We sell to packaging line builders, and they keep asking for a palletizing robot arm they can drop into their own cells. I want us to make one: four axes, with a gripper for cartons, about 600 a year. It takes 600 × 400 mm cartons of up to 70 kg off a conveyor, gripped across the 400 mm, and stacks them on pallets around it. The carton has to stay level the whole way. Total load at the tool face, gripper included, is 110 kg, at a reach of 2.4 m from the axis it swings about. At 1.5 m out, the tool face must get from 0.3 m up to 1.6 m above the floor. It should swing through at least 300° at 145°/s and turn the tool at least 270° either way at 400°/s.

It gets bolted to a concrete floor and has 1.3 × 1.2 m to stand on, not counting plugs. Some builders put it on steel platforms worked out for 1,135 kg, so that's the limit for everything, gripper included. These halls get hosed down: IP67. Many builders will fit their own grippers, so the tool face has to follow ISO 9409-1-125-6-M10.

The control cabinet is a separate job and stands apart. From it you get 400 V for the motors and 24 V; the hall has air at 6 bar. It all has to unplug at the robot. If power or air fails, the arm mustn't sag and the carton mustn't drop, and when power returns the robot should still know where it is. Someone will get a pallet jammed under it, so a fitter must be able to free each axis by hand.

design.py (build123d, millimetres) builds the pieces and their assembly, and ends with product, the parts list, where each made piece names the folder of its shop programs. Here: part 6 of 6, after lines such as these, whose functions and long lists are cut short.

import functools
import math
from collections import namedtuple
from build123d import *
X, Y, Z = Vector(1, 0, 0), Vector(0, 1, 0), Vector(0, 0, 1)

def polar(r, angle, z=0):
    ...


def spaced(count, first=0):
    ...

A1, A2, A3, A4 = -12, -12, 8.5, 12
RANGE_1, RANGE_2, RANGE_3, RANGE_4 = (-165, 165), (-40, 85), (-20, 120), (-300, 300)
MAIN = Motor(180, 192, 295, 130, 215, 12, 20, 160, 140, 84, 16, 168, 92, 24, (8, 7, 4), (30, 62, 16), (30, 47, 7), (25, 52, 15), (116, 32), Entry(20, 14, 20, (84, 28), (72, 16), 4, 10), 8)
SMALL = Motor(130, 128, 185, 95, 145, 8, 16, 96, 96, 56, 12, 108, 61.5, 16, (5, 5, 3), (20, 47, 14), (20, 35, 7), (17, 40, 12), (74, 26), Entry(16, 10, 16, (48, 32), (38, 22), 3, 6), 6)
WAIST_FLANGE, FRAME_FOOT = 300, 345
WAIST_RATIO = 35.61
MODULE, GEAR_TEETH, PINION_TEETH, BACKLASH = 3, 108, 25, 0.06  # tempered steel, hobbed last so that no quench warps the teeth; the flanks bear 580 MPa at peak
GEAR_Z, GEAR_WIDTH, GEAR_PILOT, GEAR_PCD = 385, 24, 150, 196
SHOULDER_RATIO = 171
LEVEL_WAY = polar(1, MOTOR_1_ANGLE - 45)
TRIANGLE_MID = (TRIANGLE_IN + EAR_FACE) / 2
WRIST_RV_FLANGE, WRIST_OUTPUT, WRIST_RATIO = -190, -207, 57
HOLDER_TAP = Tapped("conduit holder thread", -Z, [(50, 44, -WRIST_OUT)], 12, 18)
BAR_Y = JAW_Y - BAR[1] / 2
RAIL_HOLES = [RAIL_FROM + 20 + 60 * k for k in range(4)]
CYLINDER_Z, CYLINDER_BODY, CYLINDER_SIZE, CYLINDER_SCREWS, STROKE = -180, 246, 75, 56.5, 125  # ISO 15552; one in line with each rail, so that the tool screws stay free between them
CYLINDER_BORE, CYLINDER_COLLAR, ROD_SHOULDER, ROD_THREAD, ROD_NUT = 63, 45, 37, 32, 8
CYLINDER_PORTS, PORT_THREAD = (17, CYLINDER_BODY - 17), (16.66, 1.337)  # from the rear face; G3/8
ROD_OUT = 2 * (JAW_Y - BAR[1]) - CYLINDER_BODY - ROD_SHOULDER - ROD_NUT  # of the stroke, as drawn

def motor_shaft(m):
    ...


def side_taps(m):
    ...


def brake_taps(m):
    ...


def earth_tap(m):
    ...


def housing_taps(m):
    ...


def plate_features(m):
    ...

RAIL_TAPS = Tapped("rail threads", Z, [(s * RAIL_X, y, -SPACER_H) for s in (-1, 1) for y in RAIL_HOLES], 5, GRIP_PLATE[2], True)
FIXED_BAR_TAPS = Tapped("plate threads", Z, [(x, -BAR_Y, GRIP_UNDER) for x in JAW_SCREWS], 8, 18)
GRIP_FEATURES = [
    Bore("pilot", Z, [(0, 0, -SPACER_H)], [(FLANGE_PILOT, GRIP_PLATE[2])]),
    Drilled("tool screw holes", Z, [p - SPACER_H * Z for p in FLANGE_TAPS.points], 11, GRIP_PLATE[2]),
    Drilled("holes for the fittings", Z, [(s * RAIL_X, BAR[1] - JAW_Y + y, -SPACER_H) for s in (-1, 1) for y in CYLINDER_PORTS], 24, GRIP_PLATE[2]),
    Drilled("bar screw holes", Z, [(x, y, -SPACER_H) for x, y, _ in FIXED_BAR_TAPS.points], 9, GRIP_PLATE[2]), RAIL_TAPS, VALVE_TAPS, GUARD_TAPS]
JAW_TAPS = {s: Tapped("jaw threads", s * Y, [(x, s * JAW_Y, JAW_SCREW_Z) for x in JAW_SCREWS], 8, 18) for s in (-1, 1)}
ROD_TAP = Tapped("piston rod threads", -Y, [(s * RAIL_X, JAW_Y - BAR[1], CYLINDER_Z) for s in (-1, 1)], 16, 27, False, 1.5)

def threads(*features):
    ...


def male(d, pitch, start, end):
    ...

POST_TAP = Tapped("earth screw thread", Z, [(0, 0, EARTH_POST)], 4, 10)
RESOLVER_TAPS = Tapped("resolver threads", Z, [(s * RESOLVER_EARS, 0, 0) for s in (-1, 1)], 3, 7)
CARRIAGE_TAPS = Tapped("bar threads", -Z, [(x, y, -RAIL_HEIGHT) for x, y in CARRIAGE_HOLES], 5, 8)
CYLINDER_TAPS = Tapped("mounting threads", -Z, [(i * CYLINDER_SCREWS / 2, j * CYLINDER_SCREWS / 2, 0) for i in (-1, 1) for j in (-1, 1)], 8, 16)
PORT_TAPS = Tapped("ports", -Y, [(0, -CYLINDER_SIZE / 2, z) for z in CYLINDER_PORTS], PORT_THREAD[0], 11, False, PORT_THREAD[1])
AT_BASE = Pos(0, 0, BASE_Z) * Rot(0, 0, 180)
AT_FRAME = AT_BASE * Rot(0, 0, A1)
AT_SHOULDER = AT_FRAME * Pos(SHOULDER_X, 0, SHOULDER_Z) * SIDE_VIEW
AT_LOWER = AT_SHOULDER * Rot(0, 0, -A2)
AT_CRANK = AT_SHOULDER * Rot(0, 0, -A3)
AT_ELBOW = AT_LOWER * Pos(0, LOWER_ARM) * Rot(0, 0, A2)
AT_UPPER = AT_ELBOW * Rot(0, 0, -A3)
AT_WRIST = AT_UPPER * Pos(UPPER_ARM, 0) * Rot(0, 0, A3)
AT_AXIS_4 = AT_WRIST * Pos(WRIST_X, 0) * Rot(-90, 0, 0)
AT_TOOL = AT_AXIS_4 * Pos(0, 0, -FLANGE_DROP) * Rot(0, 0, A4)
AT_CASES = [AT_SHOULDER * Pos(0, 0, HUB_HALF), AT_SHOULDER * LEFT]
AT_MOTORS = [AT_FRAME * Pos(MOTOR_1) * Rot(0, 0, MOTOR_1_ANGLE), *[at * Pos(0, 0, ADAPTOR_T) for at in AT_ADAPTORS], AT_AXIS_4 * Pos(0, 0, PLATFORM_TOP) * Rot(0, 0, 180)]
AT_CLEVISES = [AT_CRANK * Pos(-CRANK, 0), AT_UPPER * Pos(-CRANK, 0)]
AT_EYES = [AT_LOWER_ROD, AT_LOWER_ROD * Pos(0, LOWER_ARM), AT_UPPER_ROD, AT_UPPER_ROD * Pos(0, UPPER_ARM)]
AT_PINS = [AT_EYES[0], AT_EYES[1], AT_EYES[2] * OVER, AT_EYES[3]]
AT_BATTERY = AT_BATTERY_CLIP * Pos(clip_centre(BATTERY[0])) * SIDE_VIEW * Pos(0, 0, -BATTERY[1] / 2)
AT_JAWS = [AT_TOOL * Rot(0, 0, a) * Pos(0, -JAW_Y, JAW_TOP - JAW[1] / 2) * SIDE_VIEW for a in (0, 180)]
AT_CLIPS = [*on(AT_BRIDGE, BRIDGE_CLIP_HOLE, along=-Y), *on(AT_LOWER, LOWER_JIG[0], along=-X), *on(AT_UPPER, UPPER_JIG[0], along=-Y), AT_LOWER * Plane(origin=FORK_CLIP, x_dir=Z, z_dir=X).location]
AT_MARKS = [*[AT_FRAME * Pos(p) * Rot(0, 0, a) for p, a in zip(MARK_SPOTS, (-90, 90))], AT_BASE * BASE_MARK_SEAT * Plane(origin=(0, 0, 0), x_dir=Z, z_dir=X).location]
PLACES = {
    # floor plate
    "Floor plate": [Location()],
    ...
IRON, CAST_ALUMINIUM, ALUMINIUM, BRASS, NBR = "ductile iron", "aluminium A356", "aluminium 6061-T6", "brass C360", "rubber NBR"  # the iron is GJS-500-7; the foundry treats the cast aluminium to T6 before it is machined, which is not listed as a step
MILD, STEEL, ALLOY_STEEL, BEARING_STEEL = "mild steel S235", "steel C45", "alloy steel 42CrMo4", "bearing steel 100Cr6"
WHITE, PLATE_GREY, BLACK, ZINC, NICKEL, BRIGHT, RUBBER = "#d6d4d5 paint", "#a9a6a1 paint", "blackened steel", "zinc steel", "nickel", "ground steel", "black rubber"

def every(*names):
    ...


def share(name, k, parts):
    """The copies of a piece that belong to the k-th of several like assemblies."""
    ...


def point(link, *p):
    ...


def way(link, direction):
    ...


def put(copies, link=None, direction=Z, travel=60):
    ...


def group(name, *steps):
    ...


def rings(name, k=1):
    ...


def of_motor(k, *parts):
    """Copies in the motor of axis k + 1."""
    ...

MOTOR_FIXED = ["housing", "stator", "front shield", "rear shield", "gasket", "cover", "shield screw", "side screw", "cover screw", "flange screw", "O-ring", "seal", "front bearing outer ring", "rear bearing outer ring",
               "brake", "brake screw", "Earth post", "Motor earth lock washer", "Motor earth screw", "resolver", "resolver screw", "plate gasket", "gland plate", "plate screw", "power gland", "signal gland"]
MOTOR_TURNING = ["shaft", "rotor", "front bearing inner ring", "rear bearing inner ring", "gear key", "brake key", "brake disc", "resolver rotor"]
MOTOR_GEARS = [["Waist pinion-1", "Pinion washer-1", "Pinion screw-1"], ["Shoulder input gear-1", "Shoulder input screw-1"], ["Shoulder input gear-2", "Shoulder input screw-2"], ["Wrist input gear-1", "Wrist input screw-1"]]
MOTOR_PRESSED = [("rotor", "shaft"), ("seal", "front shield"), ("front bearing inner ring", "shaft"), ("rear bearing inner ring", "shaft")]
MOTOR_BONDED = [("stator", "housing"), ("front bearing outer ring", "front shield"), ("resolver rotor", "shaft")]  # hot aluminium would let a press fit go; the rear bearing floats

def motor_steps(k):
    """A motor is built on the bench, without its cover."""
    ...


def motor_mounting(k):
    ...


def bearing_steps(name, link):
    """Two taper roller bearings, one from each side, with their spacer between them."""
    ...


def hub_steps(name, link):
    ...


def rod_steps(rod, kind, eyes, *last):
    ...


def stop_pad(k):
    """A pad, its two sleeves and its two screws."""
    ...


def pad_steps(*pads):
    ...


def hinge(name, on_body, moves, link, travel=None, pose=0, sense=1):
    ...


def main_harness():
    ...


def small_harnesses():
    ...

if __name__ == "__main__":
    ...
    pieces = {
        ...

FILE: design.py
        "Shoulder motor stator": {"bought": "frameless servo motor 400 V, 5 kW, 23 N m, with thermistor", "material": "electrical steel M270-35A", "finish": "copper", "grams": 9600},
        "Shoulder motor rotor": {"bought": "frameless servo motor 400 V, 5 kW, 23 N m, with thermistor", "material": STEEL, "finish": BRIGHT, "grams": 4100},
        "Main motor front shield": {"folder": "main_motor_front_shield", "material": ALUMINIUM, "finish": WHITE},
        "Main motor rear shield": {"folder": "main_motor_rear_shield", "material": ALUMINIUM, "finish": "aluminium", "threads": threads(brake_taps(MAIN), earth_tap(MAIN), *side_taps(MAIN))},
        "Main motor gasket": {"folder": "main_motor_gasket", "material": NBR, "finish": RUBBER},
        "Main motor cover": {"folder": "main_motor_cover", "material": ALUMINIUM, "finish": WHITE},
        "Main motor shield screw": {"bought": "ISO4762 M5x20"},
        "Main motor side screw": {"bought": "ISO10642 M5x25", "finish": ZINC},
        "Main motor cover screw": {"bought": "ISO10642 M5x20", "finish": WHITE},
        "Main motor flange screw": {"bought": "ISO4762 M12x35", "finish": ZINC},
        "Main motor O-ring": {"bought": "ORING 136x3"},
        "Main motor seal": {"bought": "rotary shaft seal 30 x 47 x 7, type A, nbr", "material": NBR, "finish": RUBBER, "grams": 15},
        "Main motor front bearing outer ring": {"bought": "deep groove ball bearing 6206-2Z, 30 x 62 x 16", "material": BEARING_STEEL, "finish": BRIGHT, "grams": 130},
        "Main motor front bearing inner ring": {"bought": "deep groove ball bearing 6206-2Z, 30 x 62 x 16", "material": BEARING_STEEL, "finish": BRIGHT, "grams": 70},
        "Main motor rear bearing outer ring": {"bought": "deep groove ball bearing 6205-2Z, 25 x 52 x 15", "material": BEARING_STEEL, "finish": BRIGHT, "grams": 84},
        "Main motor rear bearing inner ring": {"bought": "deep groove ball bearing 6205-2Z, 25 x 52 x 15", "material": BEARING_STEEL, "finish": BRIGHT, "grams": 46},
        "Main motor gear key": {"bought": "parallel key DIN 6885 A 8 x 7 x 25", "material": STEEL, "finish": BRIGHT},
        "Main motor brake key": {"bought": "parallel key DIN 6885 A 8 x 7 x 16", "material": STEEL, "finish": BRIGHT},
        "Main motor brake": {"bought": "spring-applied holding brake 45 N m, 24 V 20 W", "material": STEEL, "finish": BLACK, "grams": 1750, "threads": threads(RESOLVER_TAPS)},
        "Main motor brake disc": {"bought": "spring-applied holding brake 45 N m, 24 V 20 W", "material": STEEL, "finish": BRIGHT, "grams": 300},
        "Main motor brake screw": {"bought": "ISO4762 M5x40"},
        "Main motor resolver": {"bought": "frameless resolver size 21, 7 V 10 kHz", "material": STEEL, "finish": BRIGHT, "grams": 150},
        "Main motor resolver rotor": {"bought": "frameless resolver size 21, 7 V 10 kHz", "material": STEEL, "finish": BRIGHT, "grams": 60},
        "Main motor resolver screw": {"bought": "ISO4762 M3x8"},
        "Main motor plate gasket": {"folder": "main_motor_plate_gasket", "material": NBR, "finish": RUBBER},
        "Main motor gland plate": {"folder": "main_motor_gland_plate", "material": ALUMINIUM, "finish": WHITE, "threads": threads(*plate_features(MAIN))},
        "Main motor plate screw": {"bought": "ISO4762 M4x16", "finish": ZINC},
        "Main motor power gland": {"bought": "brass EMC cable gland M20 x 1.5, wide range, IP68", "material": BRASS, "finish": NICKEL, "grams": 28, "threads": male(20, 1.5, 0, -6)},
        "Main motor signal gland": {"bought": "brass EMC cable gland M12 x 1.5, IP68", "material": BRASS, "finish": NICKEL, "grams": 12, "threads": male(12, 1.5, 0, -6)},
        "Wrist motor housing": {"folder": "wrist_motor_housing", "material": "aluminium 6063-T6", "finish": WHITE, "threads": threads(*housing_taps(SMALL))},
        "Wrist motor shaft": {"folder": "wrist_motor_shaft", "material": ALLOY_STEEL, "finish": BRIGHT, "threads": threads(*motor_shaft(SMALL).holes)},
        "Wrist motor stator": {"bought": "frameless servo motor 400 V, 1.2 kW, 4 N m, with thermistor", "material": "electrical steel M270-35A", "finish": "copper", "grams": 1900},
        "Wrist motor rotor": {"bought": "frameless servo motor 400 V, 1.2 kW, 4 N m, with thermistor", "material": STEEL, "finish": BRIGHT, "grams": 600},
        "Wrist motor front shield": {"folder": "wrist_motor_front_shield", "material": ALUMINIUM, "finish": WHITE},
        "Wrist motor rear shield": {"folder": "wrist_motor_rear_shield", "material": ALUMINIUM, "finish": "aluminium", "threads": threads(brake_taps(SMALL), earth_tap(SMALL), *side_taps(SMALL))},
        "Wrist motor gasket": {"folder": "wrist_motor_gasket", "material": NBR, "finish": RUBBER},
        "Wrist motor cover": {"folder": "wrist_motor_cover", "material": ALUMINIUM, "finish": WHITE},
        "Wrist motor shield screw": {"bought": "ISO4762 M5x20"},
        "Wrist motor side screw": {"bought": "ISO10642 M5x25", "finish": ZINC},
        "Wrist motor cover screw": {"bought": "ISO10642 M5x16", "finish": WHITE},
        "Wrist motor flange screw": {"bought": "ISO4762 M8x30", "finish": ZINC},
        "Wrist motor O-ring": {"bought": "ORING 101x3"},
        "Wrist motor seal": {"bought": "rotary shaft seal 20 x 35 x 7, type A, nbr", "material": NBR, "finish": RUBBER, "grams": 9},
        "Wrist motor front bearing outer ring": {"bought": "deep groove ball bearing 6204-2Z, 20 x 47 x 14", "material": BEARING_STEEL, "finish": BRIGHT, "grams": 69},
        "Wrist motor front bearing inner ring": {"bought": "deep groove ball bearing 6204-2Z, 20 x 47 x 14", "material": BEARING_STEEL, "finish": BRIGHT, "grams": 37},
        "Wrist motor rear bearing outer ring": {"bought": "deep groove ball bearing 6203-2Z, 17 x 40 x 12", "material": BEARING_STEEL, "finish": BRIGHT, "grams": 42},
        "Wrist motor rear bearing inner ring": {"bought": "deep groove ball bearing 6203-2Z, 17 x 40 x 12", "material": BEARING_STEEL, "finish": BRIGHT, "grams": 23},
        "Wrist motor gear key": {"bought": "parallel key DIN 6885 A 5 x 5 x 25", "material": STEEL, "finish": BRIGHT},
        "Wrist motor brake key": {"bought": "parallel key DIN 6885 A 5 x 5 x 16", "material": STEEL, "finish": BRIGHT},
        "Wrist motor brake": {"bought": "spring-applied holding brake 6 N m, 24 V 11 W", "material": STEEL, "finish": BLACK, "grams": 550, "threads": threads(RESOLVER_TAPS)},
        "Wrist motor brake disc": {"bought": "spring-applied holding brake 6 N m, 24 V 11 W", "material": STEEL, "finish": BRIGHT, "grams": 110},
        "Wrist motor brake screw": {"bought": "ISO4762 M5x35"},
        "Wrist motor resolver": {"bought": "frameless resolver size 21, 7 V 10 kHz", "material": STEEL, "finish": BRIGHT, "grams": 150},
        "Wrist motor resolver rotor": {"bought": "frameless resolver size 21, 7 V 10 kHz", "material": STEEL, "finish": BRIGHT, "grams": 60},
        "Wrist motor resolver screw": {"bought": "ISO4762 M3x8"},
        "Wrist motor plate gasket": {"folder": "wrist_motor_plate_gasket", "material": NBR, "finish": RUBBER},
        "Wrist motor gland plate": {"folder": "wrist_motor_gland_plate", "material": ALUMINIUM, "finish": WHITE, "threads": threads(*plate_features(SMALL))},
        "Wrist motor plate screw": {"bought": "ISO4762 M3x12", "finish": ZINC},
        "Wrist motor power gland": {"bought": "brass EMC cable gland M16 x 1.5, wide range, IP68", "material": BRASS, "finish": NICKEL, "grams": 19, "threads": male(16, 1.5, 0, -6)},
        "Wrist motor signal gland": {"bought": "brass EMC cable gland M12 x 1.5, IP68", "material": BRASS, "finish": NICKEL, "grams": 12, "threads": male(12, 1.5, 0, -6)},
        "Earth post": {"bought": "brass hexagon spacer M4 x 40, male and female", "material": BRASS, "finish": NICKEL, "threads": male(4, 0.7, 0, -7) + threads(POST_TAP)},
        "Motor earth lock washer": {"bought": "serrated lock washer DIN 6798 A 4.3", "material": "spring steel", "finish": ZINC},
        "Motor earth screw": {"bought": "ISO4762 M4x8"},
        "Cable bridge": {"folder": "cable_bridge", "material": MILD, "finish": ZINC},
        "Bridge screw": {"bought": "ISO4762 M6x10"},
        "Trunk clip": {"bought": "rubber-lined P-clip 29 x 15", "material": STEEL, "finish": ZINC, "grams": 26},
        "Arm clip": {"bought": "rubber-lined P-clip 16 x 15", "material": STEEL, "finish": ZINC, "grams": 16},
        "Trunk clip screw": {"bought": "ISO4762 M6x16"},
        "Fork clip screw": {"bought": "ISO4762 M6x40"},
        "Clip nut": {"bought": "ISO7040 M6", "finish": ZINC},
        "Arm clip screw": {"bought": "ISO4762 M6x10"},
        "Conduit holder": {"bought": "conduit clamp for size 29 with a side outlet, on a ball stud M12", "material": STEEL, "finish": BLACK, "grams": 140, "threads": [{**thread, "male": True} for thread in threads(HOLDER_TAP._replace(length=16))]},
        "Conduit rest": {"bought": "polypropylene pipe saddle 35", "material": "PP", "finish": "green plastic"},
        "Conduit rest screw": {"bought": "ISO4762 M6x16"},
        "Tool dowel": {"bought": "ISO2338 10x24"},
        "Gripper spacer": {"folder": "gripper_spacer", "material": ALUMINIUM, "finish": "aluminium"},
        "Gripper plate": {"folder": "gripper_plate", "material": ALUMINIUM, "finish": "aluminium", "threads": threads(*GRIP_FEATURES)},
        "Tool screw": {"bought": "ISO4762 M10x150"},
        "Rail": {"bought": "profile rail size 20 with carriage, 220 long", "material": STEEL, "finish": BRIGHT, "grams": 490},
        "Carriage": {"bought": "profile rail size 20 with carriage, 220 long", "material": STEEL, "finish": BLACK, "grams": 300, "threads": threads(CARRIAGE_TAPS)},
        "Rail screw": {"bought": "ISO4762 M5x20"},
        "Moving bar": {"folder": "moving_bar", "material": ALUMINIUM, "finish": "aluminium", "threads": threads(JAW_TAPS[1], ROD_TAP)},
        "Carriage screw": {"bought": "ISO4762 M5x35"},
        "Fixed bar": {"folder": "fixed_bar", "material": ALUMINIUM, "finish": "aluminium", "threads": threads(JAW_TAPS[-1], FIXED_BAR_TAPS)},
        "Fixed bar screw": {"bought": "ISO4762 M8x30"},
        "Cylinder barrel": {"bought": "air cylinder ISO 15552, bore 63, stroke 125, double acting, magnetic piston, 10 bar", "material": ALUMINIUM, "finish": "aluminium", "grams": 1850, "threads": threads(CYLINDER_TAPS, PORT_TAPS)},
        "Piston rod": {"bought": "air cylinder ISO 15552, bore 63, stroke 125, double acting, magnetic piston, 10 bar", "material": STEEL, "finish": "chrome", "grams": 740, "threads": male(16, 1.5, 0, ROD_THREAD)},
        "Piston rod nut": {"bought": "ISO4035 M16x1.5", "finish": ZINC},
        "Cylinder screw": {"bought": "ISO4762 M8x40"},
        "Cylinder switch": {"bought": "magnetic cylinder sensor 24 V PNP, with slot clamp, lead and M8 plug", "material": "PA6-GF30", "finish": "black plastic"},
        "Air tee": {"bought": "long push-in swivel tee G3/8 for 8 mm hose", "material": BRASS, "finish": NICKEL, "grams": 55, "threads": male(*PORT_THREAD, 0, -9)},
        "Air elbow": {"bought": "long push-in swivel elbow G3/8 for 8 mm hose", "material": BRASS, "finish": NICKEL, "grams": 48, "threads": male(*PORT_THREAD, 0, -9)},
        "Jaw": {"folder": "jaw", "material": MILD, "finish": "#6f6569 paint"},
        "Jaw lining": {"folder": "jaw_lining", "material": NBR, "finish": "grey rubber"},
        "Jaw screw": {"bought": "ISO10642 M8x25", "finish": "#6f6569 paint"},
        "Valve unit": {"bought": "enclosed 5/2 solenoid valve 24 V 3 W, spring return, with check valve, pressure switch, throttles, two sensor sockets, conduit elbow and push-in fittings", "material": "PA6-GF30", "finish": "black plastic", "grams": 520},
        "Hose guard": {"folder": "hose_guard", "material": MILD, "finish": WHITE},
        "Gripper fitting screw": {"bought": "ISO4762 M6x16"},
    }

    bodies = {
        "base": ["Floor plate-1", "Base-1"],
        "frame": every("Frame", "Waist reducer case", "Waist case screw", "Waist O-ring", "Waist oil plug", "Level plug", "Back stop pad", "Gear bearing inner ring", "Sleeve seal", "Stop pin", "Stop pin screw", "Shoulder reducer case",
                       "Shoulder case screw", "Shoulder O-ring", "Adaptor O-ring", "Motor adaptor", "Adaptor screw", "Shoulder oil plug", "Cable bridge", "Bridge screw", "Trunk clip", "Trunk clip screw")
        + [copy for k in range(3) for copy in of_motor(k, *MOTOR_FIXED)]
        + ["Clip nut-1"] + every("Stop pad")[2:] + every("Stop pad sleeve")[4:] + every("Stop pad screw")[4:] + every("Zero mark")[:2] + every("Zero mark screw")[:4] + every("Equipment screw")[:2],
        "centre gear": every("Waist reducer input", "Centre gear", "Centre gear screw", "Gear bearing outer ring"),
        "lower arm": every("Lower arm", "Crank bearing outer ring", "Elbow shaft", "Elbow sleeve", "Elbow lock nut", "Elbow bearing cone", "Triangle bearing cone", "Elbow spacer", "Triangle spacer")
        + stop_pad(0) + stop_pad(1) + every("Equipment screw")[2:] + ["Arm clip-1", "Arm clip screw-1", "Arm clip-3", "Fork clip screw-1", "Clip nut-2"],
        "crank": ["Crank-1", "Crank bearing inner ring-1"],
        "parallel rod": every("Parallel rod", "Drive bearing outer ring", "Drive circlip"),
        "upper arm": every("Upper arm", "Elbow bearing cup", "Elbow seal", "Wrist bearing cup", "Wrist seal", "Conduit rest", "Conduit rest screw") + ["Arm clip-2", "Arm clip screw-2", "Grease nipple-1", "Grease nipple-2"],
        "triangle": every("Triangle", "Triangle bearing cup", "Triangle seal", "Triangle cap") + ["Rod pin lock nut-1", "Rod pin lock nut-2", "Grease nipple-3"],
        "lower rod": ["Lower levelling rod-1"] + share("Rod bearing outer ring", 0, 2) + share("Rod circlip", 0, 2),
        "upper rod": ["Upper levelling rod-1"] + share("Rod bearing outer ring", 1, 2) + share("Rod circlip", 1, 2),
        "wrist": every("Wrist housing", "Wrist bearing cone", "Wrist spacer", "Wrist shaft", "Wrist sleeve", "Wrist lock nut", "Wrist cap", "Conduit holder", "Wrist reducer case", "Wrist case screw", "Wrist O-ring", "Wrist oil plug")
        + of_motor(3, *MOTOR_FIXED) + ["Rod pin lock nut-3"],
        "flange": every("Wrist reducer carrier", "Tool flange", "Flange screw", "Tool dowel", "Gripper spacer", "Gripper plate", "Tool screw", "Rail", "Rail screw", "Fixed bar", "Fixed bar screw", "Cylinder barrel",
                        "Cylinder screw", "Cylinder switch", "Air tee", "Air elbow", "Valve unit", "Hose guard", "Gripper fitting screw") + ["Jaw-1", "Jaw lining-1"] + share("Jaw screw", 0, 2),
        "jaw": every("Moving bar", "Carriage", "Carriage screw", "Piston rod", "Piston rod nut") + ["Jaw-2", "Jaw lining-2"] + share("Jaw screw", 1, 2),
        **{f"rotor {k + 1}": of_motor(k, *MOTOR_TURNING) + MOTOR_GEARS[k] for k in range(4)}}
    for k, body in enumerate(("frame", "triangle", "triangle", "wrist"), 1):
        bodies[body] += [f"{name}-{k}" for name in ("Rod pin", "Rod bearing inner ring", "Rod cover", "Rod cover screw")] + every("Thrust washer")[k - 1::4]
    for k, body in enumerate(("lower arm", "crank"), 1):
        bodies[body] += [f"{name}-{k}" for name in ("Shoulder reducer carrier", "Inner output O-ring", "Outer output O-ring")] + share("Shoulder output screw", k - 1, 2)
    for k, body in enumerate(("crank", "upper arm"), 1):
        bodies[body] += [f"{name}-{k}" for name in ("Clevis pin", "Drive bearing inner ring", "Clevis sleeve", "Clevis screw")] + share("Thrust ring", k - 1, 2)

    pressed = [("Cable sleeve-1", "Base-1"), ("Sleeve seal-1", "Frame-1"), ("Gear bearing outer ring-1", "Centre gear-1"),
               ("Cable transit-1", "Connector box-1"), ("Crank bearing inner ring-1", "Crank-1"), ("Clevis pin-1", "Crank-1"), ("Clevis pin-2", "Upper arm-1"),
               ("Elbow shaft-1", "Lower arm-1"), ("Wrist shaft-1", "Wrist housing-1"), ("Wrist cap-1", "Wrist housing-1"), ("Tool dowel-1", "Gripper spacer-1"),
               *[(copy, "Upper arm-1") for copy in every("Elbow bearing cup", "Elbow seal", "Wrist bearing cup", "Wrist seal")],
               *[(copy, "Triangle-1") for copy in every("Triangle bearing cup", "Triangle seal", "Triangle cap")],
               *[of_motor(k, *pair) for k in range(4) for pair in MOTOR_PRESSED]]
    bonded = [*zip(every("Jaw lining"), every("Jaw")), *[of_motor(k, *pair) for k in range(4) for pair in MOTOR_BONDED]]

    side = AT_SHOULDER
    nipples = [put(copy, at, Z, 20) for copy, at in zip(every("Grease nipple"), PLACES["Grease nipple"])]
    rail_screws = [[copy for copy, (_, y, _) in zip(every("Rail screw"), RAIL_TAPS.points) if (y > RAIL_HOLES[1]) == outer] for outer in (False, True)]
    order = [
        *[step for k in range(4) for step in motor_steps(k)],
        group("waist", put(["Waist reducer case-1", "Waist reducer carrier-1", "Waist reducer input-1"]), put("Centre gear-1", AT_FRAME), put(every("Centre gear screw"), AT_FRAME),
              put(rings("Gear bearing"), AT_FRAME), put("Waist O-ring-1", AT_FRAME, Z, 80), put("Frame-1", AT_FRAME, Z, 100), put(every("Waist case screw"), AT_FRAME, -Z, 100),
              put("Stop pin-1", AT_FRAME, -Z, 80), put("Stop pin screw-1", AT_FRAME), *[put(copy, at, Z, 30) for copy, at in zip(every("Waist oil plug"), PLACES["Waist oil plug"])],
              put("Level plug-1", AT_FRAME, LEVEL_WAY, 30), put(every("Equipment screw")[:2], AT_FRAME, Y, 30), *pad_steps(2, 3, 5)),
        group("lower arm", put("Lower arm-1"), *pad_steps(0, 1), put(every("Equipment screw")[2:], AT_LOWER, -X, 30),
              put(rings("Crank bearing"), side, -Z), put("Crank-1", side, -Z, 150)),
        group("upper arm", put("Upper arm-1"), *hub_steps("Elbow", side), *hub_steps("Wrist", side), *nipples[:2], put("Conduit rest-1", AT_UPPER, Y), put("Conduit rest screw-1", AT_UPPER, Y)),
        group("triangle", put("Triangle-1"), *bearing_steps("Triangle", side), put("Triangle seal-1", side, -Z), nipples[2],
              put("Rod pin-2", side), put("Rod pin lock nut-1", side, -Z), put("Rod pin-3", side, -Z), put("Rod pin lock nut-2", side), put("Thrust washer-2", side), put("Thrust washer-3", side, -Z)),
        rod_steps("Parallel rod", "Drive", (1, 2), put(every("Thrust ring")[::2], side), put(every("Thrust ring")[1::2], side, -Z)),
        rod_steps("Lower levelling rod", "Rod", (1, 2)), rod_steps("Upper levelling rod", "Rod", (3, 4)),
        group("wrist reducer", put(["Wrist reducer case-1", "Wrist reducer carrier-1"]), put("Wrist O-ring-1", AT_AXIS_4, Z, 20)),
        group("wrist", put("Wrist housing-1"), put("@wrist reducer", AT_AXIS_4, -Z), put(every("Wrist case screw"), AT_AXIS_4, -Z, 70), *motor_mounting(3), put("Tool flange-1", AT_TOOL, -Z), put(every("Flange screw"), AT_TOOL, -Z, 80),
              put("Rod pin-4", side), put("Rod pin lock nut-3", side, -Z), put("Thrust washer-4", side),
              *[put(copy, at, Z, 20) for copy, at in zip(every("Wrist oil plug"), PLACES["Wrist oil plug"])]),
        *[group(f"reducer {k + 1}", put([f"Shoulder reducer case-{k}", f"Shoulder reducer carrier-{k}"]), put([f"{name} O-ring-{k}" for name in ("Shoulder", "Inner output", "Outer output")], at, -Z),
                put(f"Adaptor O-ring-{k}", at, Z, 20)) for k, at in enumerate(AT_CASES, 1)],
        group("floor plate", put("Floor plate-1"), put(every("Floor pad"), AT_BASE), put(every("Guide sleeve"), AT_BASE)),
        group("battery", put("Battery clip-1"), put("Battery-1", AT_BATTERY)),
        *[group(f"cylinder {k}", put([f"Cylinder barrel-{k}", f"Piston rod-{k}"]), put(f"Piston rod nut-{k}", AT_TOOL, Y)) for k in (1, 2)],
        group("clamp", put("Moving bar-1"), put("@cylinder 1", AT_TOOL, -Y), put("@cylinder 2", AT_TOOL, -Y), put("Fixed bar-1", AT_TOOL, -Y), put(every("Cylinder screw"), AT_TOOL, -Y, 80),
              put(every("Cylinder switch"), AT_TOOL, -X, 20)),
        *[group(f"jaw {k}", put(f"Jaw-{k}"), put(f"Jaw lining-{k}", at, -Z)) for k, at in enumerate(AT_JAWS, 1)],
        group("gripper", put("Gripper plate-1"), *[put([f"Rail-{k}", f"Carriage-{k}"], AT_TOOL, -Z) for k in (1, 2)], put(rail_screws[0], AT_TOOL, -Z),
              {**put(rail_screws[1], AT_TOOL, -Z), "aside": {copy: way(AT_TOOL, -ROD_OUT * Y) for copy in every("Carriage")}},
              put("@clamp", AT_TOOL, -Z), put(every("Carriage screw"), AT_TOOL, -Z, 70), put(every("Fixed bar screw", "Air tee", "Air elbow"), AT_TOOL),
              *[put(copies, at) for k, at in enumerate(AT_JAWS) for copies in (f"@jaw {k + 1}", share("Jaw screw", k, 2))],
              put(["Valve unit-1", "Hose guard-1"], AT_TOOL), put(every("Gripper fitting screw"), AT_TOOL, Z, 30), put("Gripper spacer-1", AT_TOOL), put("Tool dowel-1", AT_TOOL)),

        put("Base-1"), put("Zero mark-3", AT_MARKS[2], Z, 20), put(every("Zero mark screw")[4:], AT_MARKS[2], Z, 20), put(["Cable sleeve-1", "Stop thread bolt-1"], AT_BASE), put("Sleeve O-ring-1", AT_BASE, Z, 220),
        put("@waist", AT_BASE, Z, 260), put(every("Waist carrier screw"), AT_BASE, -Z, 280), put("Sleeve seal-1", AT_BASE, Z, 40),

        put("Cable bridge-1", AT_BASE), put(every("Bridge screw"), AT_BASE, Z, 110), put("Trunk clip-1", AT_CLIPS[0], Z, 40), put("Trunk clip screw-1", AT_CLIPS[0], Z, 40), put("Clip nut-1", AT_CLIPS[0], -Z, 20), *motor_mounting(0),
        put("@lower arm", AT_BASE, Z, 400), *pad_steps(4), put(every("Zero mark")[:2], AT_FRAME), put(every("Zero mark screw")[:4], AT_FRAME),
        *[step for k, at in enumerate(AT_CASES) for step in (
            put(f"@reducer {k + 2}", at, Z, 120), put(share("Shoulder case screw", k, 2), at, Z, 80), put(share("Shoulder output screw", k, 2), at, Z, 140), put(f"Motor adaptor-{k + 1}", at),
            put(share("Adaptor screw", k, 2), at), put(share("Shoulder oil plug", k, 2), at), *motor_mounting(k + 1))],
        put("Arm clip-1", side, -Z, 100), put("Arm clip screw-1", side, -Z, 100),
        {"put": ["Arm clip-3"], "path": [way(AT_LOWER, 15 * X), way(AT_LOWER, 150 * Y)]}, put("Fork clip screw-1", AT_LOWER, -X), {"put": ["Clip nut-2"], "path": [way(AT_LOWER, 15 * X), way(AT_LOWER, 150 * Y)]},
        put("@upper arm", AT_LOWER, Y, 200), put("Elbow shaft-1", side, -Z, 380), put("Elbow sleeve-1", side, Z, 170), put("Arm clip-2", side, -Z, 100), put("Arm clip screw-2", side, -Z, 100),
        put("@parallel rod", AT_CRANK, -X, 150), put(every("Clevis pin"), side, -Z, 100), put(every("Clevis sleeve"), side, Z, 45), put(every("Clevis screw"), side, Z, 40),
        put("@wrist", AT_UPPER, X, 160), put("Wrist shaft-1", side, -Z, 220), put("Wrist sleeve-1", side, Z, 80), put("Wrist lock nut-1", side), put("Wrist cap-1", side), put("Conduit holder-1", side, -Z),
        put("@upper levelling rod", side), put("@triangle", side, Z, 120), put("Elbow lock nut-1", side), put("Triangle cap-1", side), put("Rod pin-1", side), put("Thrust washer-1", side), put("@lower levelling rod", side),
        *[put(copy, at, Z, 35) for k, at in enumerate(AT_PINS, 1) for copy in (f"Thrust washer-{k + 4}", f"Rod cover-{k}", f"Rod cover screw-{k}")],
        put("Connector box-1", AT_BASE, -X), put(every("Box screw seal", "Cable transit"), AT_BASE, -X, 40), put(every("Box screw"), AT_BASE, -X, 40),
        put(["Measuring board-1", "Brake release board-1", "Earth lock washer-1"], AT_BASE, Z, 200), put("@battery", AT_BASE, Z, 200), put(every("Board screw", "Earth screw", "Battery clip screw"), AT_BASE, Z, 200),
        put(every("Power socket", "Signal socket", "Air bulkhead", "Brake release button"), AT_BASE, -X), put(every("Power socket screw"), AT_BASE, -X),
        *[put(of_motor(k, part), at, Z, 30) for k, at in enumerate(AT_MOTORS) for part in ("gasket", "cover", "cover screw")],
        put("Lid gasket-1", AT_BASE), put(every("Lid stop ring"), AT_BASE), put("Box lid-1", AT_BASE), put(every("Lid screw"), AT_BASE), put("Bottom cover-1", AT_BASE, -Z), put(every("Bottom cover screw"), AT_BASE, -Z),
        put("@floor plate", AT_BASE, -Z), put(every("Hold-down washer"), AT_BASE, Z, 160),
        *[{"put": share("Hold-down bolt", k, 4), "path": [way(AT_BASE, 100 * Z), way(AT_BASE, polar(300, a))]} for k, a in enumerate(spaced(4, 45))],
        put(every("Anchor stud"), AT_BASE, -Z, 70), put(every("Anchor washer"), AT_BASE, Z, 45), put(every("Anchor nut"), AT_BASE, Z, 45),
        put("@gripper", AT_TOOL, -Z), put(every("Tool screw"), AT_TOOL, -Z, 250)]

    product = {
        "name": "Four-axis palletizing robot, 110 kg, 2.4 m",
        "yearly": 600,
        "pieces": pieces,
        "bodies": bodies,
        # Screws of the reducers are grade 12.9. All screws and lock nuts on what moves have thread locker, threads through the box's wall have sealant,
        # and each motor's front shield has flange sealant; these are not listed as joins
        "joins": [*[[*pair, "press"] for pair in pressed],
                  *[[*pair, "glue"] for pair in bonded],  # retaining compound in the round seats, contact cement under the linings
                  ["Battery-1", "Battery clip-1", "clamp"], *[[copy, "Cylinder barrel-1", "clamp"] for copy in every("Cylinder switch")],
                  *[[copy, "Floor plate-1", "weld"] for copy in every("Floor pad")]],  # MAG fillet welds round the pads
        "joints": [
            hinge("axis 1", "base", "frame", AT_FRAME * Pos(0, 0, WAIST_FLANGE), RANGE_1, A1),
            {**hinge("axis 2", "frame", "lower arm", AT_SHOULDER, RANGE_2, A2, -1), "after": {"axis 3": 22.5 - A3}},
            {**hinge("axis 3", "frame", "crank", AT_SHOULDER, RANGE_3, A3, -1), "after": {"axis 2": 50 - A2}},
            hinge("elbow", "lower arm", "upper arm", AT_ELBOW, sense=-1),
            hinge("crank pin", "crank", "parallel rod", AT_CLEVISES[0]),
            hinge("triangle pivot", "lower arm", "triangle", AT_ELBOW * Pos(0, 0, TRIANGLE_MID)),
            hinge("lower rod pin", "frame", "lower rod", AT_EYES[0]),
            hinge("upper rod pin", "triangle", "upper rod", AT_EYES[2]),
            hinge("wrist pivot", "upper arm", "wrist", AT_WRIST),
            hinge("axis 4", "wrist", "flange", AT_AXIS_4 * Pos(0, 0, WRIST_RV_FLANGE), RANGE_4, A4),
            {"name": "grip", "type": "slide", "on": "flange", "moves": "jaw", "at": point(AT_TOOL, 0, BAR_Y, CYLINDER_Z), "axis": way(AT_TOOL, Y), "range": [-ROD_OUT, STROKE - ROD_OUT]},
            hinge("centre gear", "frame", "centre gear", AT_FRAME * Pos(0, 0, GEAR_Z)),
            *[hinge(f"motor {k}", "wrist" if k == 4 else "frame", f"rotor {k}", at) for k, at in enumerate(AT_MOTORS, 1)]],
        "loops": [{"between": pair, "at": point(at, 0, 0, 0), "axis": way(at, Z)} for pair, at in (
            (["parallel rod", "upper arm"], AT_CLEVISES[1]), (["lower rod", "triangle"], AT_EYES[1]), (["upper rod", "wrist"], AT_EYES[3]))],
        "stops": [{"joint": "grip", "at": at, "between": ["Piston rod-1", "Cylinder barrel-1"]} for at in (-ROD_OUT, STROKE - ROD_OUT)],
        "couples": [
            {"follows": "centre gear", "drive": "axis 1", "ratio": WAIST_RATIO, "between": ["Waist reducer input-1", "Waist reducer carrier-1"], "unit": True},
            {"follows": "motor 1", "drive": "centre gear", "ratio": -GEAR_TEETH / PINION_TEETH, "between": ["Waist pinion-1", "Centre gear-1"]},
            {"follows": "motor 2", "drive": "axis 2", "ratio": -SHOULDER_RATIO, "between": ["Shoulder input gear-1", "Shoulder reducer carrier-1"], "unit": True},
            {"follows": "motor 3", "drive": "axis 3", "ratio": SHOULDER_RATIO, "between": ["Shoulder input gear-2", "Shoulder reducer carrier-2"], "unit": True},
            {"follows": "motor 4", "drive": "axis 4", "ratio": WRIST_RATIO, "between": ["Wrist input gear-1", "Wrist reducer carrier-1"], "unit": True}],
        # Motor torque x ratio x 0.8, and the reducer's limit at peak. Within the arms' limit, weight and payload ask 2550 N m of axis 2 and 1550 of axis 3;
        # full speed in 0.3 s asks 2600 and 2400 more, and axis 1 turns 1130 kg m2 up to speed in 0.45 s. Each shoulder brake holds 7700. The robot works behind a fence.
        "drives": [
            {"joint": "axis 1", "by": of_motor(0, "stator", "rotor"), "rated": 2450, "peak": 7300, "speed": 145, "brake": True},
            {"joint": "axis 2", "by": of_motor(1, "stator", "rotor"), "rated": 3100, "peak": 7800, "speed": 110, "brake": True},
            {"joint": "axis 3", "by": of_motor(2, "stator", "rotor"), "rated": 3100, "peak": 7800, "speed": 120, "brake": True},
            {"joint": "axis 4", "by": of_motor(3, "stator", "rotor"), "rated": 180, "peak": 540, "speed": 400, "brake": True},
            {"joint": "grip", "by": ["Cylinder barrel-1", "Piston rod-1"], "rated": 3360, "peak": 3740, "speed": 300}],
        "tools": [{"on": "Tool flange-1", "at": point(AT_TOOL, 0, 0, 0), "payload_kg": 110}],
        # The cabinet stands apart and plugs in at the connector box. Its stop circuit opens two contactors ahead of the drives and drops RELEASE, so that the brakes close.
        #   400 V from four drives, power socket -> one screened servo cable to each stator: 13.5, 13.5, 13.5 and 2.8 A, three times that for a second; the screens are clamped all round in the transit and in the glands
        #   24 V 3 A for the brakes (+24V, RELEASE), fused 4 A in the cabinet, power socket -> brake release board -> the thin pair in each servo cable; each of four buttons lifts one brake
        #   24 V 0.2 A and RS-485, signal socket 1 -> measuring board (5 V, 3.3 V) -> one screened cable to each resolver; its last pair goes on to the stator's thermistor, and the four lie in one loop back to the cabinet
        #   3.6 V, battery -> measuring board, which counts the motors' turns while the cabinet is off
        #   24 V 0.17 A, signal socket 2 -> tool cable -> the gripper's valve, its pressure switch and the two cylinder switches; air at 6 bar, bulkhead -> hose -> valve -> both cylinders. Without current or air the jaws stay shut.
        "harnesses": [main_harness(), *small_harnesses()],
        "order": order,
        "show": [
            {"move": {"axis 2": 22, "axis 3": 16}, "seconds": 0.8}, {"move": {"grip": -90}, "seconds": 0.4},
            {"move": {"axis 2": 10, "axis 3": -8}, "seconds": 0.7}, {"move": {"axis 1": 110, "axis 2": 45, "axis 3": 10, "axis 4": -110}, "seconds": 1.3},
            {"move": {"axis 2": 64, "axis 3": 28}, "seconds": 0.8}, {"move": {"grip": 0}, "seconds": 0.4},
            {"move": {"axis 2": 40, "axis 3": 0}, "seconds": 0.7}, {"move": {"axis 1": 0, "axis 2": 0, "axis 3": 0, "axis 4": 0}, "seconds": 1.3}],
        "stands": False,
        "mounted": every("Floor plate", "Anchor stud"),
        "spec": {"grams": 1135000, "volts": 400, "watts": 3670, "ip": 67, "mates": [["Tool flange-1", "PCD 125"]]},
    }
